Hi, our dicing customers want an open cassette for 300 mm wafers on steel film frames (SEMI G74: 380 mm over the flats, 1.5 thick, about 430 g with a wafer). It holds 13 while operators carry them between mounter, saw, inspection and die bonder. Call it 600 a year, and I'd like the factory cost under 300 euros.

The machines fix a lot. Frames lie flat at 10 mm pitch, the lowest 32 above the seat. The elevator has two lands, 300 long from the cassette's rear edge, 390 over the outside and 366.5 between. Anything between them must clear 13 mm, and an 18 mm high centre post locates on a forward-facing surface 157 behind the cassette's front edge. The gripper needs each frame's front edge within 5 mm of the cassette's front, can bring a frame back 1 mm low, and copes with 4 mm of side play. Keep 4 mm of support under each side of the frame, left and right level within 0.2.

One gloved person lifts it from above with both hands: 6 kg empty at most, and the lifting points must take three times the loaded weight. Tipped on its nose or back, no frame may move more than 10 mm. Whatever holds them in stays attached and works with one finger, 8 N at most. It goes into cabinets 430 wide, 430 deep and 205 high. Loaded ones stack three high and mustn't slide off at a 100 N shove; expect the same shove against the elevator post. Shield the top wafer from drips but keep it visible, with no large surface that holds charge. It lives in clean-room air at 15 to 60 °C and is washed in deionised water. We're an ordinary precision shop with mills, lathes, sheet metal and printers, and we can buy in mouldings, castings, extrusions, springs, bent wire, plastics work and finishing.

---

## What the machines and the operator fix

Thirteen frames of 0.43 kg make a 5.6 kg payload. With 6 kg of cassette, three times the loaded weight is 11.6 × 9.81 × 3 = 341 N, so I design for 360 N, or 180 N a hand.

On its nose, the cassette lets 55 N of frames bear on whatever keeps them in. On its back, the same 55 N goes to the rear stops.

The height adds up quickly. The top ledge is at 152 mm, a cover follows at 162.5 to 167.5, a top plate at 169 to 181, and the side plates end at 182. The cabinet leaves 23 mm above that.

## Choices that shape the rack

| Question | Option | Result at the brief's limits |
|---|---|---|
| Side walls | Milled from solid | 13 slots × 55 mm² × 386 mm = 280 cm³ of chips a plate; too dear |
| | Moulded plastic | A large mould for 1,200 walls a year; in acetal the top ledge rises 152 × 0.0001 × 40 = 0.6 mm when warm |
| | **Extruded aluminium, finish-milled** | 0.14 mm rise; one profile serves both hands |
| Keeping frames in | Full-width hinged door | Sweeps nearly 390 mm in front of the machine |
| | Lift-out bar | Comes loose from the cassette |
| | **Two swinging wire gates** | Reach 5 mm ahead of the front |
| Rear stop | Flat rear plate | Sets depth, but leaves the side play |
| | **Two round rods** | Set depth and centre the frame |
| Lifting | Fixed handles on top | 182 + about 43 for the hand + 8 for the grip = 233 mm; too high |
| | Handles on the sides | Only 20 mm a side in the cabinet |
| | **Folding handles** | Lie below the side plates' top edges |

## Thirteen ledges and a steady frame

Each side plate is 12 mm thick. Slot roots are 383 mm apart and rib tips 366 mm, which gives a 380 mm frame 3 mm of side play. Pushed fully across, it still has 5 mm of flat ledge on the far side, after the 0.5 mm chamfer.

Slots are 7 mm high at the mouth and 6 mm at the root. Each ledge starts with a ramp, 2 mm down over 16 mm. The rib tips are bevelled back 6 mm, so a frame first meets full ledge width where the ramp is still 1.25 mm low. That covers a gripper 1 mm low.

The stop rods are 12 mm acetal, let in across the ribs with a flat against the slot roots. The frame's 200 mm radius touches both rods and leaves its front edge 3.5 mm behind the cassette's front and its rear edge 2.5 mm short of the rear plate. The contact is shallow, about 25° from straight across, so 0.1 mm of error in each rod's sideways position moves the frame about 0.2 mm in depth.

## Gates that snap into grooves

Each gate is one C-shaped 3 mm wire, pivoting in two bores in the side plate's nose. The nose is stepped 8 mm at top and bottom to make room for the arms.

Stowed, the upright lies in a groove in the outer face. A spring lifts the wire, so the lower arm sits in a groove 3.5 mm deep under the nose. Pressing the upper arm 5 mm frees it with 1.5 mm to spare. It swings about 304° round the nose and snaps up into a second groove.

Held down, a gate would pass that groove, swing 39° further to the ribs and stay unlocked, and frames could fall out on someone's feet. So a stud, 5 mm across and 4 mm high, is left standing on each nose when the step is milled. It stops a pressed gate 2° past the groove. There the wire is only 0.3 mm off centre, and slips back into the groove when let go.

Shut, the arms point at the frames' centre. A sliding frame then pushes along the arms and doesn't turn the gate. The gap to the frames is 0.9 mm.

- **Load:** 55 / (2 × 0.63) = 44 N a gate.
- **Stress:** with pinned ends and the load over the middle 130 mm, 44 × (171 / 4 − 130 / 8) / 2.65 = 440 MPa, against a yield of 760 MPa for half-hard wire.
- **Finger force:** the spring gives 0.52 N/mm. At 6.5 mm of preload that is 3.4 N, and 6.0 N fully pressed.

A turned collar covers the spring and serves as the gate's upper journal.

## Lifting, closing and stacking

The handles have an 8 × 8 mm section and lie in grooves of the top plate, with 15 mm of finger room beside each grip. Raised, a toe on each leg meets the groove floor about 5° short of upright, so a released handle falls back. There is 43 mm under the grip. Stress in the grip is 180 × 91 / 4 / 85 = 48 MPa.

Two bars tie the feet together, 15 mm above the seat. The front one presents its face to the elevator post. A 100 N shove bends it to 100 × 370 / 4 / 860 = 11 MPa.

The 5 mm cover slides into side grooves. Its front corners are cut away for the gates, yet every edge stays outside the wafer. The rear plate ties the sides together and has a 35 × 125 mm window.

Four pins on the top edges enter rebates in the feet above. The edges carry the weight, since the rebates are 4.5 mm high and the pins 4 mm.

## Making 600 a year

| Piece | Material | Process and what it asks |
|---|---|---|
| Side plates | 6061-T6 | One extrusion, finish-milled, anodised; slots open at both ends |
| Top plate | 6061-T6 | Extrusion, pocketed, drilled, anodised; ribs wide enough for M4 threads |
| Bottom bars | 6061-T6 | Stock flat bar, cut to equal lengths, tapped, anodised |
| Rear plate | 6061-T4 | Laser-cut and bent, anodised; 2 mm inside radius |
| Handles | 6061-T6 | Milled from plate, anodised; radiused inside corners |
| Stop rods | Acetal | Sawn rod, one flat, tapped through |
| Cover | Static-dissipative polycarbonate | Routed sheet |
| Gates | Stainless 304, half hard | Bent wire; one plane, one radius |
| Gate springs | Stainless 304 | Coiled |
| Spring collars | Stainless 304 | Turned, blackened |
| Stacking pins | Stainless 303 | Turned, knurled shank |

Threads and screw seats are masked from the anodising, so the plates stay in electrical contact. So are the groove floors under the cover, the side plates' top edges and the undersides of the feet; otherwise the cover would lie on an insulating layer, and each cassette in a stack would stand on one. Socket screws, nylon-tipped set screws, hexagon standoffs and the handles' slotted spring pins are bought.

## Building it up

1. Press the stacking pins into the left side plate and screw in its stop rod.
2. Add both bars, then the top plate with its handles already pinned.
3. Fit the right side plate, with its pins and rod in place.
4. Screw in the standoffs, then the rear plate.
5. Slide the cover in from the rear and clamp it with four set screws.
6. Drop in the springs. Press each gate, collar crimped on, home in its upper bore and spring its lower end 11 mm to pass under the nose.

## Check against the brief

| Target | Verdict |
|---|---|
| 13 frames, 10 mm pitch, lowest at 32 | Met |
| Lands; post surface; 13 mm clearance | Met: 300 long, 390 and 366.5; 157 mm; 14 mm, under the rear plate |
| Frame front within 5 mm | Met: 3.5 mm |
| Frame 1 mm low | Met: 1.25 mm |
| Side play 4 mm, support 4 mm | Met: 3 and 5 mm |
| Ledges level within 0.2 mm | To be tested with a gauge |
| 6 kg empty | Met: about 5.2 kg (sides 2.7, top 0.8, cover 0.8, bars 0.4, rear 0.3, rest 0.2) |
| Three times loaded weight | Met: 48 MPa in the grips at 360 N, against a yield of 240 |
| Frames move under 10 mm when tipped | To be tested; 1.4 mm before the wire bows, about 9 mm with pinned ends. On its back: met, at most 1.4 mm, to the rods |
| Attached, one finger, 8 N | Attached: met. Force: the spring's 6.0 N leaves 2 N for friction in the bores, to be measured with the arm pressed at its far end |
| Cabinet 430 × 430 × 205 | Met: 390.4 × 387.9 × 186 |
| 100 N shove on a stack | Sliding: met; two pins share it, 50 × 4 / 6.3 = 32 MPa, where 303 yields at 190. Tipping: missed; a forward shove near the top of three loaded cassettes tips them, 100 × 500 against about 318 × 107 N mm, as the feet end 107 mm ahead of mid-depth. Each cassette must also stand, and carry the next one, right at the front between the sweeps of the gates' arms, where 318 × 193 outweighs even 100 × 546; the buyer must say whether the elevators leave room there, ahead of their lands |
| 100 N against the post | Bar: met, 11 MPa of the 240 it can take. Tipping: missed; a loaded cassette shoved more than 106 × 107 / 100 = 113 mm above the bar's contact with the post, so about 130 mm above the seat, tips over the post, unless it also stands at the front as above |
| Top wafer shielded and visible | Shielded: met; the cover's nearest edge is 189 mm from the wafer's centre, outside its 150 mm radius. Visible: missed in part; from above, the top plate hides a band 112 mm wide across the middle. A question for the buyer: will the view in front of it and behind it do, or must the top plate get windows? |
| No large charging surface | To be tested: the cover is static-dissipative and lies on bare groove floors, but only nylon tips press it down, so its path to ground is still unsure; from there the path runs down through a stack by the bare top edges and feet. The small acetal rods do insulate |
| 15 to 60 °C, washing | Cover keeps 0.9 mm of play when hot; washing to be tested, as are the particles that the gates rub off in clean-room air |
| Under 300 euros | Not costed; the shared extrusion, stock bar, bent wire and absence of moulds serve it, but quotes for 600 a year must settle it before release |

These weak spots remain:

- A gate let go short of its locking groove stays unlocked. The operator must swing it on and feel the click. That is too little to keep frames off someone's feet: each gate needs a spring that also turns it on into the groove, which isn't in the model yet.
- Under full nose-down load I estimate that the collar rises 3.5 mm of its 8.5 mm in the bore. That needs a test.
- The stowed wire stands 0.2 mm proud. A deeper groove would thin the 0.7 mm floor left behind the slots.
- The grips are 83 mm between the legs, which is snug for a large glove. The operators must try them gloved; if they pinch, the handles and the top plate must grow wider.
- The window ends 1.5 mm below the top frame, so that frame is hidden from straight behind.

The model that follows has no supports at the front and no windows in the top plate. I won't release it until a stack, and a single cassette against the post, withstand the forward shove, the gates lock unaided, quotes confirm the cost and the buyer has answered about the view and the elevators.

design.py (build123d, millimetres) builds the pieces and their assembly, and ends with product, the parts list, where each made piece names the folder of its shop programs. Its other words: bodies: what moves as one, the first standing still; joins: how the copies of a body hold; joints: a tree, each at 0 in the pose drawn; after: joints that move first; holds_by: the pair that keeps a setting, or hand, or load; flexible: thin and springy; stops: copies that meet at the end of a range; springs: their two ends; order: each copy with the way it comes from, and how far; show: about six seconds of the product at work; comes_out: pulls right out; prop: only held or worked on; carries: the load of its use; yearly: how many are made in a year; spec: the ratings, loads, sizes and flows of such a product; turn: leaves its place by turning.

FILE: design.py
"""Cassette with 13 slots for 300 mm wafer film frames."""
from math import asin, atan2, degrees, hypot, sqrt

from build123d import *

WIDTH, DEPTH, HEIGHT = 390, 386, 182
FRONT, BACK = -DEPTH / 2, DEPTH / 2
SIDES = (-1, 1)  # left, right
STANDING = (Align.CENTER, Align.CENTER, Align.MIN)

SLOTS, PITCH, FIRST_LEDGE = 13, 10, 32
SLOT_MOUTH, SLOT_ROOT, RIB_CHAMFER = 7, 6, 0.5
LEDGES = range(FIRST_LEDGE, FIRST_LEDGE + SLOTS * PITCH, PITCH)
RAMP_L, RAMP_DROP = 16, 2  # lifts a frame that comes in low onto its ledge
ROOT_SPAN, RIB_SPAN, FOOT_SPAN = 383, 366, 366.5
PLATE, WALL, FOOT = [(WIDTH - span) / 2 for span in (RIB_SPAN, ROOT_SPAN, FOOT_SPAN)]
EDGE_X = (WIDTH - PLATE) / 2  # middle of a side plate's edge
NOSE_L, NOSE_STEP, NOSE_BEVEL = 86, 8, 6
SHOULDER_Y, NOSE_TOP = FRONT + NOSE_L, HEIGHT - NOSE_STEP

# Screws: stainless A2, with a nylon locking patch where they go into metal
M3, M3_CLEAR, M3_COUNTERSINK = 3, 3.4, 6.72
M4, M4_CLEAR, M4_COUNTERBORE, M4_SUNK = 4, 4.5, 8, 4.5
M3_CORE, M4_CORE, M4_THREAD, M4_DRILLED = 2.5, 3.3, 12, 15  # tapped holes

# Stacking pins; they stand in the corners of a rebate in the feet of the cassette above
PIN_YS, PIN_D, PIN_TIP_D, PIN_H, PIN_CHAMFER = (-37, 127), 5, 4, 4, 0.4
PIN_HOLE, PIN_HOLE_DEPTH, PIN_SHANK, PIN_SHANK_L = 4, 8, 4.02, 6  # knurled and pressed in
REBATE_R, REBATE_H = 2.75, 4.5

# Bottom bars
BAR_L, BAR_W, BAR_T, BAR_Z, BAR_GROOVE = 370, 25.4, 8, 19, 8.3
BAR_SCREW_YS, BAR_EDGE = (-29, 186), 7
BAR_WALL = (WIDTH - BAR_L) / 2

# Top plate and folding handles
TOP_W, TOP_T, TOP_Z, TOP_SCREW_YS = 112, 12, 175, (-29, 29)
CHANNEL_W, GROOVE_W, GROOVE_Y = 34, 9, 45.5
POCKET_W, POCKET_X = 30, 103
RECESS_DEPTH = 8.4
HANDLE_T, HANDLE_REACH, HANDLE_R, HANDLE_INNER_R = 8, 56, 8, 3.5
HEEL, TOE = HANDLE_T / 2, 4.8  # a leg's end: round about its pin below, drawn out to a toe above
HINGE_X, HINGE_UP = 151, (TOP_T - HANDLE_T) / 2
# Stowed, the grip rests on the pocket's floor; raised, the toes meet the grooves' floors 5 degrees short of upright
HANDLE_DROOP = degrees(asin((RECESS_DEPTH - HANDLE_T) / HANDLE_REACH))
HANDLE_SWING = HANDLE_DROOP + degrees(atan2(HEEL, TOE) + asin((RECESS_DEPTH - HEEL) / hypot(HEEL, TOE)))
DOWEL_D, DOWEL_L, DOWEL_WALL, DOWEL_SLIT, DOWEL_SUNK = 3, 20, 0.6, 0.36, 1  # spring pins
DOWEL_HOLE_DEPTH, HANDLE_EYE = 22, 3.2  # tight in the plate, free in the handle

# Clear cover
COVER_W, COVER_T, COVER_Z = 379.5, 5, 162.5
COVER_GROOVE, COVER_WALL = 5.5, 4.5
COVER_SHOULDER_Y, COVER_SHOULDER_X, COVER_TONGUE_X = -109, 154, 106
COVER_TONGUE_R, COVER_SHOULDER_R = 20, 5
COVER_SCREW_YS, COVER_SCREW_IN, COVER_SCREW_MOUTH = (-98, 184), 7, 6
COVER_SCREW_L, COVER_SCREW_SUNK = 8, 6  # set screws, which press the cover onto its groove's floor
NYLON_D, NYLON_OUT, NYLON_IN = 2, 1, 0.9  # their tips
COVER_SEAT_W, COVER_SEAT_DEPTH = 3.5, 0.6  # the tips stand in these seats, with room for the sheet to grow
COVER_SEAT_Z = COVER_Z + COVER_T - COVER_SEAT_DEPTH
RAIL_Z = COVER_Z + COVER_GROOVE  # underside of the side plates' top rails

# Rear plate and stop rods
REAR_W, REAR_H, REAR_T, REAR_Z, REAR_R = 353, 148, 1.9, 88, 3
FLANGE_H, FLANGE_L, FLANGE_R = 122, 14, 2
WINDOW_W, WINDOW_H, WINDOW_R = 35, 125, 5
REAR_SCREW_Y, SMALL_SCREW_ZS = 187.5, (45, 145)
STANDOFF_FLATS, STANDOFF_L = 5.5, 10  # hexagonal, each in a slot that keeps it from turning
FLANGE_SPAN = ROOT_SPAN - 2 * STANDOFF_L
ROD_L, ROD_Y, ROD_Z = 132, 88, 95
ROD_D, ROD_FLAT = 12, 5  # round, with a flat this far from its axis to sit on
ROD_X = ROOT_SPAN / 2 - ROD_FLAT
ROD_POCKET_W, ROD_POCKET_L, ROD_POCKET_R = 12.4, 142, 3

# Film frame, SEMI G74; the notches are placed by their roots
FRAME_D, FRAME_FLATS, FRAME_BORE, FRAME_T = 400, 380, 350, 1.52
VEE_X, STEP_X, FRAME_NOTCH_Y, FRAME_NOTCH_R = -86, 86, -170, 1.5
FRAME_Y = ROD_Y - sqrt(((FRAME_D + ROD_D) / 2) ** 2 - ROD_X**2)  # against both stop rods
FRAME_Z = LEDGES[9]

# Wire gates: a spring lifts the lower arm into a groove; pressed down, the gate is free to swing
WIRE, GATE_IN, GATE_Y, GATE_ARM = 3, 5, -154, 42.5
GATE_X = WIDTH / 2 - GATE_IN
GATE_R, GATE_TOP = 4.5, 181
GATE_GROOVE, GATE_RELIEF_L = 7, 22
GATE_GROOVE_DEPTH = 2.8  # the stowed wire stands 0.2 proud, to leave a floor behind the slots
LOCK_W, LOCK_DEPTH, GATE_PUSH = 3.2, 3.5, 5  # locking grooves under the nose
GATE_BOTTOM = NOSE_STEP + LOCK_DEPTH - WIRE / 2
LOWER_STUB, LOWER_BORE, LOWER_BORE_DEPTH, LOWER_MOUTH = 13.5, 3.2, 17, 8
BEND_ROOM_DEPTH, BEND_SLOT_L = 6, 3  # the grooves are deeper at the wire's bends
BEND_ROOM_D, BEND_ROOM_AT = 5.6, GATE_ARM - 2
UPPER_BORE, SPRING_Z = 7, 160  # blind, in the top rib: its floor seats the spring and stops the wire's end
UPPER_STUB = GATE_TOP - GATE_PUSH - SPRING_Z
# The collar is a cup over the spring, flush with the nose: the upper journal, long enough for a loaded gate to spread
COLLAR_D, COLLAR_L, COLLAR_CHAMFER, CUP_D, CUP_DEPTH = 6.7, 8.5, 0.4, 5.1, 7
COLLAR_BORE, NECK_D, NECK_L = 3.02, 3.8, GATE_TOP - GATE_R - NOSE_TOP  # its neck is crimped under the bend
COLLAR_Z = NOSE_TOP - COLLAR_L
SPRING_WIRE, SPRING_D, SPRING_FREE, SPRING_COILS = 0.45, 4.7, 19, 9
SPRING_L = COLLAR_Z + CUP_DEPTH - SPRING_Z
# Bearings of the gate's arm, outward from straight back; shut, it points at the frames' centre
STOWED = degrees(asin((GATE_IN - GATE_GROOVE_DEPTH + WIRE / 2) / GATE_ARM))
SHUT = 360 - degrees(atan2(GATE_X, FRAME_Y - GATE_Y))
AT_STOP = SHUT + 2  # against the stud, just past the groove: let go, the wire slips back into it
GATE_STUD_R, GATE_STUD_H, GATE_STUD_AT = 2.5, 4, 8.8  # low enough to meet only a gate that is pressed down


def side_section(stock=0):
    """Corners (x, z) of the side extrusion; stock is left on both edges, the ledges and the grooves' flanks."""
    low, high = BAR_Z - BAR_GROOVE / 2 + stock, BAR_Z + BAR_GROOVE / 2 - stock
    corners = [(0, -stock), (-FOOT, -stock), (-FOOT, low), (-BAR_WALL - stock, low),
               (-BAR_WALL - stock, high), (-PLATE, high)]
    for z in LEDGES:
        corners += [(-PLATE, z + stock - RIB_CHAMFER), (RIB_CHAMFER - PLATE, z + stock),
                    (-WALL, z + stock), (-WALL, z + SLOT_ROOT),
                    (RIB_CHAMFER - PLATE, z + SLOT_MOUTH), (-PLATE, z + SLOT_MOUTH + RIB_CHAMFER)]
    low, high, top = COVER_Z + stock, RAIL_Z - stock, HEIGHT + stock
    return corners + [(-PLATE, low), (-COVER_WALL, low), (-COVER_WALL, high), (-PLATE, high), (-PLATE, top), (0, top)]


def make_right_side_plate():
    """Origin: on the outer face, at the foot, half way back."""
    with BuildPart() as plate:
        with BuildSketch(Plane.XZ):
            Polygon(*side_section()[::-1], align=None)
        extrude(amount=DEPTH / 2, both=True)
        # nose: stepped at top and bottom, bevelled to lead the frames in
        with Locations((0, FRONT, 0), (0, FRONT, HEIGHT)):
            Box(2 * PLATE, 2 * NOSE_L, 2 * NOSE_STEP, mode=Mode.SUBTRACT)
        with BuildSketch():
            with Locations((-PLATE, FRONT)):
                RegularPolygon(NOSE_BEVEL, 4)
        extrude(amount=HEIGHT, mode=Mode.SUBTRACT)
        with BuildSketch(Plane.YZ.offset(-WALL)):
            with Locations(*[(FRONT, z) for z in LEDGES]):
                Polygon((0, -RAMP_DROP), (RAMP_L, 0), (0, 0), align=None)
        extrude(amount=-PLATE, mode=Mode.SUBTRACT)
        # groove for the stowed gate
        with BuildSketch(Plane.YZ):
            with Locations((SHOULDER_Y, NOSE_STEP)):
                Rectangle(GATE_GROOVE, HEIGHT, align=(Align.MAX, Align.MIN))
                SlotOverall(GATE_RELIEF_L, GATE_GROOVE, align=(Align.MAX, Align.CENTER))
        extrude(amount=-GATE_GROOVE_DEPTH, mode=Mode.SUBTRACT)
        # pocket for the stop rod
        with BuildSketch(Plane.YZ.offset(-WALL)):
            with Locations((ROD_Y, ROD_Z)):
                RectangleRounded(ROD_POCKET_W, ROD_POCKET_L, ROD_POCKET_R)
        extrude(amount=-PLATE, mode=Mode.SUBTRACT)
        # stacking rebate, open to the inside
        with BuildSketch():
            with Locations((-PLATE, sum(PIN_YS) / 2)):
                RectangleRounded(PLATE + 2 * REBATE_R, PIN_YS[1] - PIN_YS[0] + 2 * REBATE_R, REBATE_R)
        extrude(amount=REBATE_H, mode=Mode.SUBTRACT)
        # screw holes in the outer face
        with Locations(Plane.YZ):
            with Locations(*[(y, TOP_Z) for y in TOP_SCREW_YS], *[(y, BAR_Z) for y in BAR_SCREW_YS]):
                CounterBoreHole(M4_CLEAR / 2, M4_COUNTERBORE / 2, M4_SUNK, PLATE)
            with Locations(*[(y, z) for y in (ROD_Y, REAR_SCREW_Y) for z in SMALL_SCREW_ZS]):
                CounterSinkHole(M3_CLEAR / 2, M3_COUNTERSINK / 2, PLATE, 90)
        # top edge: stacking pins and cover screws
        with Locations(*[(-PLATE / 2, y, HEIGHT) for y in PIN_YS]):
            Hole(PIN_HOLE / 2, PIN_HOLE_DEPTH)
        with Locations(*[(-COVER_SCREW_IN, y, HEIGHT) for y in COVER_SCREW_YS]):
            CounterBoreHole(M4 / 2, COVER_SCREW_MOUTH / 2, COVER_SCREW_SUNK, HEIGHT - RAIL_Z)
        # gate bores and locking grooves
        with Locations((-GATE_IN, GATE_Y, NOSE_TOP)):
            Hole(UPPER_BORE / 2, NOSE_TOP - SPRING_Z)
        with Locations(Plane((-GATE_IN, GATE_Y, NOSE_STEP), z_dir=(0, 0, -1))):
            CounterSinkHole(LOWER_BORE / 2, LOWER_MOUTH / 2, LOWER_BORE_DEPTH, 90)
        stowed, shut = [Location((-GATE_IN, GATE_Y), -bearing) for bearing in (STOWED, SHUT)]
        for length, depth in ((BEND_ROOM_AT, LOCK_DEPTH), (BEND_SLOT_L, BEND_ROOM_DEPTH)):
            with BuildSketch(Plane.XY.offset(NOSE_STEP)):
                with Locations(stowed, shut):
                    SlotCenterPoint((0, length / 2), (0, length), LOCK_W)
            extrude(amount=depth, mode=Mode.SUBTRACT)
        with Locations(stowed * Pos(0, BEND_ROOM_AT, NOSE_STEP)):
            Hole(BEND_ROOM_D / 2, BEND_ROOM_DEPTH)
        # stud on the nose, which ends the swing of a gate held down
        with Locations(Location((-GATE_IN, GATE_Y), -AT_STOP) * Pos(GATE_STUD_R + WIRE / 2, GATE_STUD_AT, NOSE_TOP)):
            Cylinder(GATE_STUD_R, GATE_STUD_H, align=STANDING)
    return plate.part


def make_left_side_plate():
    return mirror(make_right_side_plate(), Plane.YZ)


def top_section():
    """Corners (y, z) of the top extrusion: a middle channel, and a groove for the handles at each edge."""
    top, floor = TOP_T / 2, TOP_T / 2 - RECESS_DEPTH
    corners = [(-TOP_W / 2, top), (-TOP_W / 2, -top), (TOP_W / 2, -top), (TOP_W / 2, top)]
    for y, w in ((GROOVE_Y, GROOVE_W), (0, CHANNEL_W), (-GROOVE_Y, GROOVE_W)):
        corners += [(y + w / 2, top), (y + w / 2, floor), (y - w / 2, floor), (y - w / 2, top)]
    return corners


def make_top_plate():
    with BuildPart() as plate:
        with BuildSketch(Plane.YZ):
            Polygon(*top_section(), align=None)
        extrude(amount=RIB_SPAN / 2, both=True)
        # pockets for the grips and a finger
        with Locations(*[(s * POCKET_X, 0, TOP_T / 2) for s in SIDES]):
            Box(POCKET_W, 2 * GROOVE_Y, 2 * RECESS_DEPTH, mode=Mode.SUBTRACT)
        with Locations(*[Plane((s * RIB_SPAN / 2, y, 0), z_dir=(s, 0, 0)) for s in SIDES for y in TOP_SCREW_YS]):
            CounterBoreHole(M4_CORE / 2, M4 / 2, M4_THREAD, M4_DRILLED)
        with Locations(*[Plane((s * HINGE_X, e * TOP_W / 2, HINGE_UP), z_dir=(0, e, 0)) for s in SIDES for e in SIDES]):
            Hole(DOWEL_D / 2, DOWEL_HOLE_DEPTH)
    return plate.part


def handle_outline():
    with BuildSketch() as outline:
        with Locations((TOE, 0)):
            Rectangle(TOE + HANDLE_REACH, 2 * GROOVE_Y + HANDLE_T, align=(Align.MAX, Align.CENTER))
            Rectangle(TOE + HANDLE_REACH - HANDLE_T, 2 * GROOVE_Y - HANDLE_T,
                      align=(Align.MAX, Align.CENTER), mode=Mode.SUBTRACT)
        fillet(outline.vertices().group_by(Axis.X)[1], HANDLE_INNER_R)
        fillet(outline.vertices().group_by(Axis.X)[0], HANDLE_R)
    return outline.sketch


def make_handle():
    """Origin: the middle of the hinge axis."""
    with BuildPart() as handle:
        extrude(handle_outline(), HANDLE_T / 2, both=True)
        with BuildSketch(Plane.XZ):
            SlotCenterPoint((-HANDLE_REACH, 0), (0, 0), HANDLE_T)
            Polygon((0, 0), (HEEL, 0), (TOE, HEEL), (0, HEEL), align=None)
        extrude(amount=TOP_W / 2, both=True, mode=Mode.INTERSECT)
        with Locations(Plane.XZ):
            Hole(HANDLE_EYE / 2)
    return handle.part


def make_bottom_bar():
    """Origin: the middle of the line through both screws."""
    with BuildPart() as bar:
        with Locations((0, BAR_W / 2 - BAR_EDGE)):
            Box(BAR_L, BAR_W, BAR_T)
        with Locations(*[Plane((s * BAR_L / 2, 0, 0), z_dir=(s, 0, 0)) for s in SIDES]):
            CounterBoreHole(M4_CORE / 2, M4 / 2, M4_THREAD, M4_DRILLED)
    return bar.part


def make_rear_plate():
    """Origin: the middle of the inner face."""
    with BuildPart() as plate:
        # the band that is bent forward into two flanges
        with BuildSketch() as band:
            with Locations((0, REAR_T)):
                Rectangle(FLANGE_SPAN, FLANGE_L, align=(Align.CENTER, Align.MAX))
            Rectangle(FLANGE_SPAN - 2 * REAR_T, FLANGE_L, align=(Align.CENTER, Align.MAX), mode=Mode.SUBTRACT)
            fillet(band.vertices().group_by(Axis.Y)[1], FLANGE_R)
            fillet(band.vertices().group_by(Axis.Y)[-1], FLANGE_R + REAR_T)
        extrude(amount=FLANGE_H / 2, both=True)
        with BuildSketch(Plane.XZ):
            RectangleRounded(REAR_W, REAR_H, REAR_R)
        extrude(amount=-REAR_T)
        with BuildSketch(Plane.XZ):
            RectangleRounded(WINDOW_W, WINDOW_H, WINDOW_R)
        extrude(amount=-REAR_T, mode=Mode.SUBTRACT)
        with Locations(Plane.YZ), Locations(*[(REAR_SCREW_Y - BACK, z - REAR_Z) for z in SMALL_SCREW_ZS]):
            Hole(M3_CLEAR / 2)
    return plate.part


def make_stop_rod():
    with BuildPart() as rod:
        Cylinder(ROD_D / 2, ROD_L)
        split(bisect_by=Plane.YZ.offset(ROD_FLAT), keep=Keep.BOTTOM)
        with Locations(Plane.YZ), Locations(*[(0, z - ROD_Z) for z in SMALL_SCREW_ZS]):
            Hole(M3 / 2)
    return rod.part


def make_cover():
    """The front corners are cut back to let the gates swing in."""
    half = [(COVER_TONGUE_X, FRONT), (COVER_SHOULDER_X, COVER_SHOULDER_Y),
            (COVER_W / 2, COVER_SHOULDER_Y), (COVER_W / 2, BACK)]
    with BuildPart() as cover:
        with BuildSketch() as outline:
            Polygon(*half, *[(-x, y) for x, y in half[::-1]], align=None)
            fillet(outline.vertices().group_by(Axis.Y)[1].sort_by(Axis.X)[1:3], COVER_SHOULDER_R)
            fillet(outline.vertices().group_by(Axis.Y)[0], COVER_TONGUE_R)
        extrude(amount=COVER_T)
        with BuildSketch(Plane.XY.offset(COVER_T)):
            with Locations(*[(s * WIDTH / 2, y) for s in SIDES for y in COVER_SCREW_YS]):
                SlotCenterToCenter(2 * COVER_SCREW_IN, COVER_SEAT_W)
        extrude(amount=-COVER_SEAT_DEPTH, mode=Mode.SUBTRACT)
    return cover.part


def make_gate():
    """Origin: on the pivot axis, level with the upper arm. The wire is spread by hand to enter its bores."""
    low = GATE_BOTTOM - GATE_TOP
    with BuildPart() as gate:
        with BuildLine(Plane.YZ):
            FilletPolyline((0, -UPPER_STUB), (0, 0), (GATE_ARM, 0), (GATE_ARM, low),
                           (0, low), (0, low + LOWER_STUB), radius=GATE_R)
        with BuildSketch(Plane.XY.offset(-UPPER_STUB)):
            Circle(WIRE / 2)
        sweep()
    return gate.part


def make_spring_collar():
    """Origin: the cup's mouth."""
    with BuildPart() as collar:
        Cylinder(COLLAR_D / 2, COLLAR_L, align=STANDING)
        chamfer(collar.edges().filter_by(GeomType.CIRCLE), COLLAR_CHAMFER)
        Cylinder(NECK_D / 2, COLLAR_L + NECK_L, align=STANDING)
        with Locations(-Plane.XY):
            CounterBoreHole(COLLAR_BORE / 2, CUP_D / 2, CUP_DEPTH)
    return collar.part


def make_gate_spring():
    with BuildPart() as spring:
        Cylinder(SPRING_D / 2, SPRING_L, align=STANDING)
        Hole(SPRING_D / 2 - SPRING_WIRE)
    return spring.part


def make_standoff():
    with BuildPart() as standoff:
        with BuildSketch():
            RegularPolygon(STANDOFF_FLATS / 2, 6, major_radius=False, rotation=30)
        extrude(amount=STANDOFF_L)
        Hole(M3 / 2)
    return standoff.part


def make_stacking_pin():
    """Origin: on the shoulder."""
    with BuildPart() as pin:
        with BuildSketch(Plane.XZ):
            Polygon((0, -PIN_SHANK_L), (PIN_SHANK / 2, -PIN_SHANK_L), (PIN_SHANK / 2, 0),
                    (PIN_D / 2, 0), (PIN_TIP_D / 2, PIN_H), (0, PIN_H), align=None)
        revolve(axis=Axis.Z)
        rims = pin.edges().filter_by(GeomType.CIRCLE).sort_by(Axis.Z)
        chamfer([rims[0], rims[-1]], PIN_CHAMFER)
    return pin.part


def make_film_frame():
    flank = Vector(0, -40).rotate(Axis.Z, -30)
    vee, step = Vector(VEE_X, FRAME_NOTCH_Y), Vector(STEP_X, FRAME_NOTCH_Y)
    with BuildPart() as frame:
        with BuildSketch() as ring:
            Circle(FRAME_D / 2)
            Rectangle(FRAME_FLATS, FRAME_FLATS, mode=Mode.INTERSECT)
            Circle(FRAME_BORE / 2, mode=Mode.SUBTRACT)
            # locating notches, 60 and 120 degrees wide
            for root, opening in ((vee, 60), (step, 120)):
                Polygon(root, root + flank, root + flank.rotate(Axis.Z, opening), align=None, mode=Mode.SUBTRACT)
                fillet(ring.vertices().sort_by_distance(root)[0], FRAME_NOTCH_R)
        extrude(amount=FRAME_T)
    return frame.part


def make_cap_screw(d, length, head_d, key):
    """ISO 4762."""
    with BuildPart() as screw:
        with BuildSketch(Plane.XZ):
            Polygon((0, -length), (d / 2, -length), (d / 2, 0), (head_d / 2, 0), (head_d / 2, d), (0, d), align=None)
        revolve(axis=Axis.Z)
        with BuildSketch(Plane.XY.offset(d)):
            RegularPolygon(key / 2, 6, major_radius=False)
        extrude(amount=-d / 2, mode=Mode.SUBTRACT)
    return screw.part


def make_countersunk_screw(length, key=2):
    """ISO 10642, M3."""
    with BuildPart() as screw:
        with BuildSketch(Plane.XZ):
            Polygon((0, -length), (M3 / 2, -length), (M3 / 2, (M3 - M3_COUNTERSINK) / 2),
                    (M3_COUNTERSINK / 2, 0), (0, 0), align=None)
        revolve(axis=Axis.Z)
        with BuildSketch():
            RegularPolygon(key / 2, 6, major_radius=False)
        extrude(amount=-M3 / 2, mode=Mode.SUBTRACT)
    return screw.part


def make_flange_screw(length=6, head_d=5.7, head_h=1.65, key=2):
    """ISO 7380, M3."""
    with BuildPart() as screw:
        with BuildSketch(Plane.XZ):
            with BuildLine():
                side = Polyline((0.6 * key, head_h), (0, head_h), (0, -length), (M3 / 2, -length), (M3 / 2, 0),
                                (head_d / 2, 0))
                RadiusArc(side @ 0, side @ 1, head_d / 2)
            make_face()
        revolve(axis=Axis.Z)
        with BuildSketch(Plane.XY.offset(head_h)):
            RegularPolygon(key / 2, 6, major_radius=False)
        extrude(amount=-key / 2, mode=Mode.SUBTRACT)
    return screw.part


def make_cover_screw_tip():
    with BuildPart() as tip:
        Cylinder(NYLON_D / 2, NYLON_OUT + NYLON_IN, align=STANDING)
    return tip.part


def make_cover_screw(key=2):
    """Origin: the end of its nylon tip."""
    with BuildPart() as screw:
        with Locations((0, 0, NYLON_OUT)):
            Cylinder(M4 / 2, COVER_SCREW_L - NYLON_OUT, align=STANDING)
            Cylinder(NYLON_D / 2, NYLON_IN, align=STANDING, mode=Mode.SUBTRACT)
        with BuildSketch(Plane.XY.offset(COVER_SCREW_L)):
            RegularPolygon(key / 2, 6, major_radius=False)
        extrude(amount=-M4 / 2, mode=Mode.SUBTRACT)
    return screw.part


def make_handle_pin():
    """ISO 8752, drawn as fitted: free, it is 0.3 to 0.5 over its hole."""
    with BuildPart() as pin:
        Cylinder(DOWEL_D / 2, DOWEL_L, align=STANDING)
        chamfer(pin.edges().filter_by(GeomType.CIRCLE), DOWEL_WALL / 2)
        Hole(DOWEL_D / 2 - DOWEL_WALL)
        Box(DOWEL_SLIT, DOWEL_D, DOWEL_L, align=(Align.CENTER, Align.MIN, Align.MIN), mode=Mode.SUBTRACT)
    return pin.part


def from_outside(ys, zs, sunk=0):
    """Places of screws through the side plates, the left ones first."""
    return [Location((s * (WIDTH / 2 - sunk), y, z), (0, s * 90, 0)) for s in SIDES for y in ys for z in zs]


def copies(name, *numbers):
    return [f"{name}-{n}" for n in numbers]


if __name__ == "__main__":
    bar, rod, handle, gate = make_bottom_bar(), make_stop_rod(), make_handle(), make_gate()
    pin, dowel, collar, spring = make_stacking_pin(), make_handle_pin(), make_spring_collar(), make_gate_spring()
    body_screw, flange_screw, standoff = make_cap_screw(M4, 16, head_d=7, key=3), make_flange_screw(), make_standoff()
    rear_screw, rod_screw = make_countersunk_screw(8), make_countersunk_screw(12)
    cover_screw, tip = make_cover_screw(), make_cover_screw_tip()
    cover_seats = [Location((s * (WIDTH / 2 - COVER_SCREW_IN), y, COVER_SEAT_Z)) for s in SIDES for y in COVER_SCREW_YS]
    assembly = Compound(children=[
        Location((-WIDTH / 2, 0, 0)) * make_left_side_plate(),  # Left side plate-1
        Location((WIDTH / 2, 0, 0)) * make_right_side_plate(),  # Right side plate-1
        Location((0, 0, TOP_Z)) * make_top_plate(),  # Top plate-1
        Location((0, BAR_SCREW_YS[0], BAR_Z)) * bar,  # Bottom bar-1
        Location((0, BAR_SCREW_YS[1], BAR_Z), (0, 0, 180)) * bar,  # Bottom bar-2
        Location((0, BACK, REAR_Z)) * make_rear_plate(),  # Rear plate-1
        Location((0, 0, COVER_Z)) * make_cover(),  # Cover-1
        Location((0, FRAME_Y, FRAME_Z)) * make_film_frame(),  # Film frame-1
        *[Location((s * ROD_X, ROD_Y, ROD_Z), (0, 0, 90 - s * 90)) * rod for s in SIDES],  # Stop rod
        Location((-HINGE_X, 0, TOP_Z + HINGE_UP), (0, HANDLE_DROOP, 180)) * handle,  # Handle-1
        Location((HINGE_X, 0, TOP_Z + HINGE_UP), (0, -HANDLE_DROOP, 0)) * handle,  # Handle-2
        *[Location((s * HINGE_X, e * (TOP_W / 2 - DOWEL_SUNK), TOP_Z + HINGE_UP), (e * 90, 0, 0)) * dowel
          for s in SIDES for e in SIDES],  # Handle pin
        *[Location((s * GATE_X, GATE_Y, GATE_TOP), (0, 0, -s * STOWED)) * gate for s in SIDES],  # Gate
        *[Location((s * GATE_X, GATE_Y, COLLAR_Z)) * collar for s in SIDES],  # Spring collar
        *[Location((s * GATE_X, GATE_Y, SPRING_Z)) * spring for s in SIDES],  # Gate spring
        *[Location((s * EDGE_X, y, HEIGHT)) * pin for s in SIDES for y in PIN_YS],  # Stacking pin
        *[at * body_screw for at in from_outside(TOP_SCREW_YS, [TOP_Z], M4_SUNK)],  # Body screw
        *[at * body_screw for at in from_outside(BAR_SCREW_YS, [BAR_Z], M4_SUNK)],  # Body screw
        *[at * standoff for at in from_outside([REAR_SCREW_Y], SMALL_SCREW_ZS, WALL + STANDOFF_L)],  # Standoff
        *[at * rear_screw for at in from_outside([REAR_SCREW_Y], SMALL_SCREW_ZS)],  # Rear screw
        *[at * Rot(X=180) * flange_screw
          for at in from_outside([REAR_SCREW_Y], SMALL_SCREW_ZS, WALL + STANDOFF_L + REAR_T)],  # Flange screw
        *[at * rod_screw for at in from_outside([ROD_Y], SMALL_SCREW_ZS)],  # Rod screw
        *[at * cover_screw for at in cover_seats],  # Cover screw
        *[at * tip for at in cover_seats],  # Cover screw tip
    ])

BLACK, SET_SCREW = "black anodised", "set screw with nylon tip M4 x 8, socket 2"
GATE_SWING = AT_STOP - STOWED
product = {
    "name": "12-inch wafer frame cassette, 13 slots",
    "yearly": 600,
    "pieces": {
        "Left side plate": {"folder": "left_side_plate", "material": "aluminium 6061-T6", "finish": BLACK},
        "Right side plate": {"folder": "right_side_plate", "material": "aluminium 6061-T6", "finish": BLACK},
        "Top plate": {"folder": "top_plate", "material": "aluminium 6061-T6", "finish": BLACK},
        "Bottom bar": {"folder": "bottom_bar", "material": "aluminium 6061-T6", "finish": BLACK},
        "Handle": {"folder": "handle", "material": "aluminium 6061-T6", "finish": BLACK},
        "Rear plate": {"folder": "rear_plate", "material": "aluminium 6061-T4", "finish": BLACK},
        "Stop rod": {"folder": "stop_rod", "material": "acetal (POM)", "finish": "black plastic"},
        "Cover": {"folder": "cover", "material": "PC ESD", "finish": "clear"},
        # the gate's wire is drawn half hard, to a yield of 760 MPa
        "Gate": {"folder": "gate", "material": "stainless steel 304", "finish": "stainless steel", "flexible": True},
        "Stacking pin": {"folder": "stacking_pin", "material": "stainless steel 303", "finish": "stainless steel"},
        "Spring collar": {"folder": "spring_collar", "material": "stainless steel 304", "finish": "blackened steel"},
        "Gate spring": {"folder": "gate_spring", "material": "stainless steel 304", "finish": "stainless steel"},
        "Film frame": {"bought": "film frame 300 mm, SEMI G74", "material": "stainless steel 420",
                       "finish": "stainless steel", "grams": 300, "prop": True},
        "Handle pin": {"bought": "slotted spring pin ISO 8752 3 x 20", "material": "stainless spring steel 301",
                       "finish": "stainless steel", "grams": 0.7, "flexible": True},
        "Body screw": {"bought": "ISO4762 M4x16", "finish": "stainless steel"},
        "Cover screw": {"bought": SET_SCREW, "material": "stainless steel 304", "finish": "stainless steel",
                        "threads": [{"male": True, "d": M4, "pitch": 0.7, "from": [0, 0, NYLON_OUT],
                                     "to": [0, 0, COVER_SCREW_L]}], "grams": 0.5},
        "Cover screw tip": {"bought": SET_SCREW, "material": "pa66", "finish": "white nylon", "grams": 0.01},
        "Standoff": {"bought": "hexagon standoff M3 x 10, female-female, 5.5 across flats, stainless",
                     "material": "stainless steel 303", "finish": "stainless steel", "grams": 1.6,
                     "threads": [{"male": False, "d": M3, "pitch": 0.5, "from": [0, 0, 0], "to": [0, 0, STANDOFF_L]}]},
        "Rear screw": {"bought": "ISO10642 M3x8", "finish": "stainless steel"},
        "Flange screw": {"bought": "ISO7380 M3x6", "finish": "stainless steel"},
        "Rod screw": {"bought": "ISO10642 M3x12", "finish": "stainless steel"},
    },
    "bodies": {"rack": ["Left side plate-1"], "film frame": ["Film frame-1"],
               "left gate": ["Gate-1", "Spring collar-1"], "right gate": ["Gate-2", "Spring collar-2"],
               "left handle": ["Handle-1"], "right handle": ["Handle-2"]},
    "joins": [*[[c, "Left side plate-1", "press"] for c in copies("Stacking pin", 1, 2)],
              *[[c, "Right side plate-1", "press"] for c in copies("Stacking pin", 3, 4)],
              *[[c, "Top plate-1", "press"] for c in copies("Handle pin", 1, 2, 3, 4)],
              *[[f"Spring collar-{n}", f"Gate-{n}", "crimp"] for n in (1, 2)]],  # drawn uncrimped
    "joints": [
        {"name": "draw", "type": "slide", "on": "rack", "moves": "film frame", "at": [0, FRAME_Y, FRAME_Z],
         "axis": [0, -1, 0], "range": [0, DEPTH], "comes_out": True},
        # a gate locks at STOWED and at SHUT only; between them its lower arm rides under the nose
        {"name": "left gate", "type": "turn-slide", "on": "rack", "moves": "left gate",
         "at": [-GATE_X, GATE_Y, NOSE_TOP], "axis": [0, 0, -1],
         "range": {"slide": [0, GATE_PUSH], "turn": [-GATE_SWING, 0]},
         "after": {"left gate.slide": GATE_PUSH}, "holds_by": ["Gate-1", "Left side plate-1"]},
        {"name": "right gate", "type": "turn-slide", "on": "rack", "moves": "right gate",
         "at": [GATE_X, GATE_Y, NOSE_TOP], "axis": [0, 0, -1],
         "range": {"slide": [0, GATE_PUSH], "turn": [0, GATE_SWING]},
         "after": {"right gate.slide": GATE_PUSH}, "holds_by": ["Gate-2", "Right side plate-1"]},
        {"name": "left handle", "type": "hinge", "on": "rack", "moves": "left handle",
         "at": [-HINGE_X, 0, TOP_Z + HINGE_UP], "axis": [0, -1, 0], "range": [0, HANDLE_SWING], "holds_by": "hand"},
        {"name": "right handle", "type": "hinge", "on": "rack", "moves": "right handle",
         "at": [HINGE_X, 0, TOP_Z + HINGE_UP], "axis": [0, 1, 0], "range": [0, HANDLE_SWING], "holds_by": "hand"},
    ],
    "stops": [
        *[{"joint": "draw", "at": 0, "between": ["Film frame-1", c]} for c in copies("Stop rod", 1, 2)],
        *[{"joint": "left gate.slide", "at": a, "between": ["Gate-1", "Left side plate-1"]} for a in (0, GATE_PUSH)],
        *[{"joint": "right gate.slide", "at": a, "between": ["Gate-2", "Right side plate-1"]} for a in (0, GATE_PUSH)],
        *[{"joint": "left gate.turn", "at": a, "between": ["Gate-1", "Left side plate-1"]} for a in (0, -GATE_SWING)],
        *[{"joint": "right gate.turn", "at": a, "between": ["Gate-2", "Right side plate-1"]} for a in (0, GATE_SWING)],
        *[{"joint": "left handle", "at": a, "between": ["Handle-1", "Top plate-1"]} for a in (0, HANDLE_SWING)],
        *[{"joint": "right handle", "at": a, "between": ["Handle-2", "Top plate-1"]} for a in (0, HANDLE_SWING)],
    ],
    "springs": [{"copy": copy, "from": ["rack", [x, GATE_Y, SPRING_Z]], "to": [body, [x, GATE_Y, SPRING_Z + SPRING_L]]}
                for copy, body, x in (("Gate spring-1", "left gate", -GATE_X), ("Gate spring-2", "right gate", GATE_X))],
    "order": [
        {"put": ["Left side plate-1"]},
        {"put": copies("Stacking pin", 1, 2), "from": [0, 0, 1], "travel": 15},
        {"put": ["Stop rod-1"], "from": [1, 0, 0], "travel": 20},
        {"put": copies("Rod screw", 1, 2), "from": [-1, 0, 0], "travel": 20},
        {"put": copies("Bottom bar", 1, 2), "from": [1, 0, 0], "travel": 20},
        {"put": copies("Body screw", 5, 6), "from": [-1, 0, 0], "travel": 25},
        {"group": "top", "steps": [
            {"put": ["Top plate-1"]},
            {"put": copies("Handle", 1, 2), "from": [0, 0, 1], "travel": 20},
            {"put": copies("Handle pin", 1, 3), "from": [0, -1, 0], "travel": 25},
            {"put": copies("Handle pin", 2, 4), "from": [0, 1, 0], "travel": 25}]},
        {"put": ["@top"], "from": [1, 0, 0], "travel": 20},
        {"put": copies("Body screw", 1, 2), "from": [-1, 0, 0], "travel": 25},
        {"group": "right side", "steps": [
            {"put": ["Right side plate-1"]},
            {"put": copies("Stacking pin", 3, 4), "from": [0, 0, 1], "travel": 15},
            {"put": ["Stop rod-2"], "from": [-1, 0, 0], "travel": 20},
            {"put": copies("Rod screw", 3, 4), "from": [1, 0, 0], "travel": 20}]},
        {"put": ["@right side"], "from": [1, 0, 0], "travel": 30},
        {"put": copies("Body screw", 3, 4, 7, 8), "from": [1, 0, 0], "travel": 25},
        {"put": copies("Standoff", 1, 2), "from": [1, 0, 0], "travel": 20},
        {"put": copies("Rear screw", 1, 2), "from": [-1, 0, 0], "travel": 25},
        {"put": copies("Standoff", 3, 4), "from": [-1, 0, 0], "travel": 20},
        {"put": copies("Rear screw", 3, 4), "from": [1, 0, 0], "travel": 25},
        {"put": ["Rear plate-1"], "from": [0, 1, 0], "travel": 30},
        {"put": copies("Flange screw", 1, 2), "from": [1, 0, 0], "travel": 15},
        {"put": copies("Flange screw", 3, 4), "from": [-1, 0, 0], "travel": 15},
        {"put": ["Cover-1"], "from": [0, 1, 0], "travel": 400},
        *[{"put": [f"Cover screw-{n}", f"Cover screw tip-{n}"], "from": [0, 0, 1], "travel": 25} for n in (1, 2, 3, 4)],
        {"put": copies("Gate spring", 1, 2), "from": [0, 0, 1], "travel": 20},
        *[{"group": f"gate {n}", "steps": [
            {"put": [f"Gate-{n}"]},
            {"put": [f"Spring collar-{n}"], "from": [0, 0, -1], "travel": 15}]} for n in (1, 2)],
        # a gate goes down into its upper bore aslant; pressed home, its lower end is sprung 11 to pass under the nose
        *[{"put": [f"@gate {n}"], "from": [0, 0, 1], "travel": 200,
           "turn": {"at": [s * GATE_X, GATE_Y, (RAIL_Z + NOSE_TOP) / 2], "axis": [0, -s, 0], "angle": 2.6}}
          for n, s in enumerate(SIDES, 1)],
        {"put": ["Film frame-1"], "from": [0, -1, 0], "travel": 400},
    ],
    "show": [
        {"move": {"draw": 200}, "seconds": 1.1},
        {"move": {"draw": 0}, "seconds": 1.1},
        {"move": {"left gate.slide": GATE_PUSH, "right gate.slide": GATE_PUSH}, "seconds": 0.4},
        {"move": {"left gate.turn": STOWED - SHUT, "right gate.turn": SHUT - STOWED}, "seconds": 1.8},
        {"move": {"left gate.slide": 0, "right gate.slide": 0}, "seconds": 0.4},
        {"move": {"left handle": HANDLE_SWING, "right handle": HANDLE_SWING}, "seconds": 1.2},
    ],
    "carries": [{"on": ["Left side plate-1", "Right side plate-1"], "newtons": 55}],  # 13 framed wafers on the ledges
    "spec": {
        "size": [WIDTH, DEPTH + REAR_T, HEIGHT + PIN_H], "wafer": 300, "range_c": [15, 60],
        "grams": 5500,  # with one frame
        "mates": [["Right side plate-1", "frame slots 300", [0, 0, LEDGES[SLOTS // 2]], [0, 0, 1]],
                  ["Film frame-1", "film frame 300"],
                  ["Left side plate-1", "elevator stage", [-EDGE_X, 0, 0], [0, 0, -1]],
                  ["Stacking pin-1", "stacked cassette", [-EDGE_X, PIN_YS[0], HEIGHT], [0, 0, 1]]],
        "loads": [{"on": c, "newtons": 180, "way": [0, 0, 1]} for c in copies("Handle", 1, 2)],
    },
}
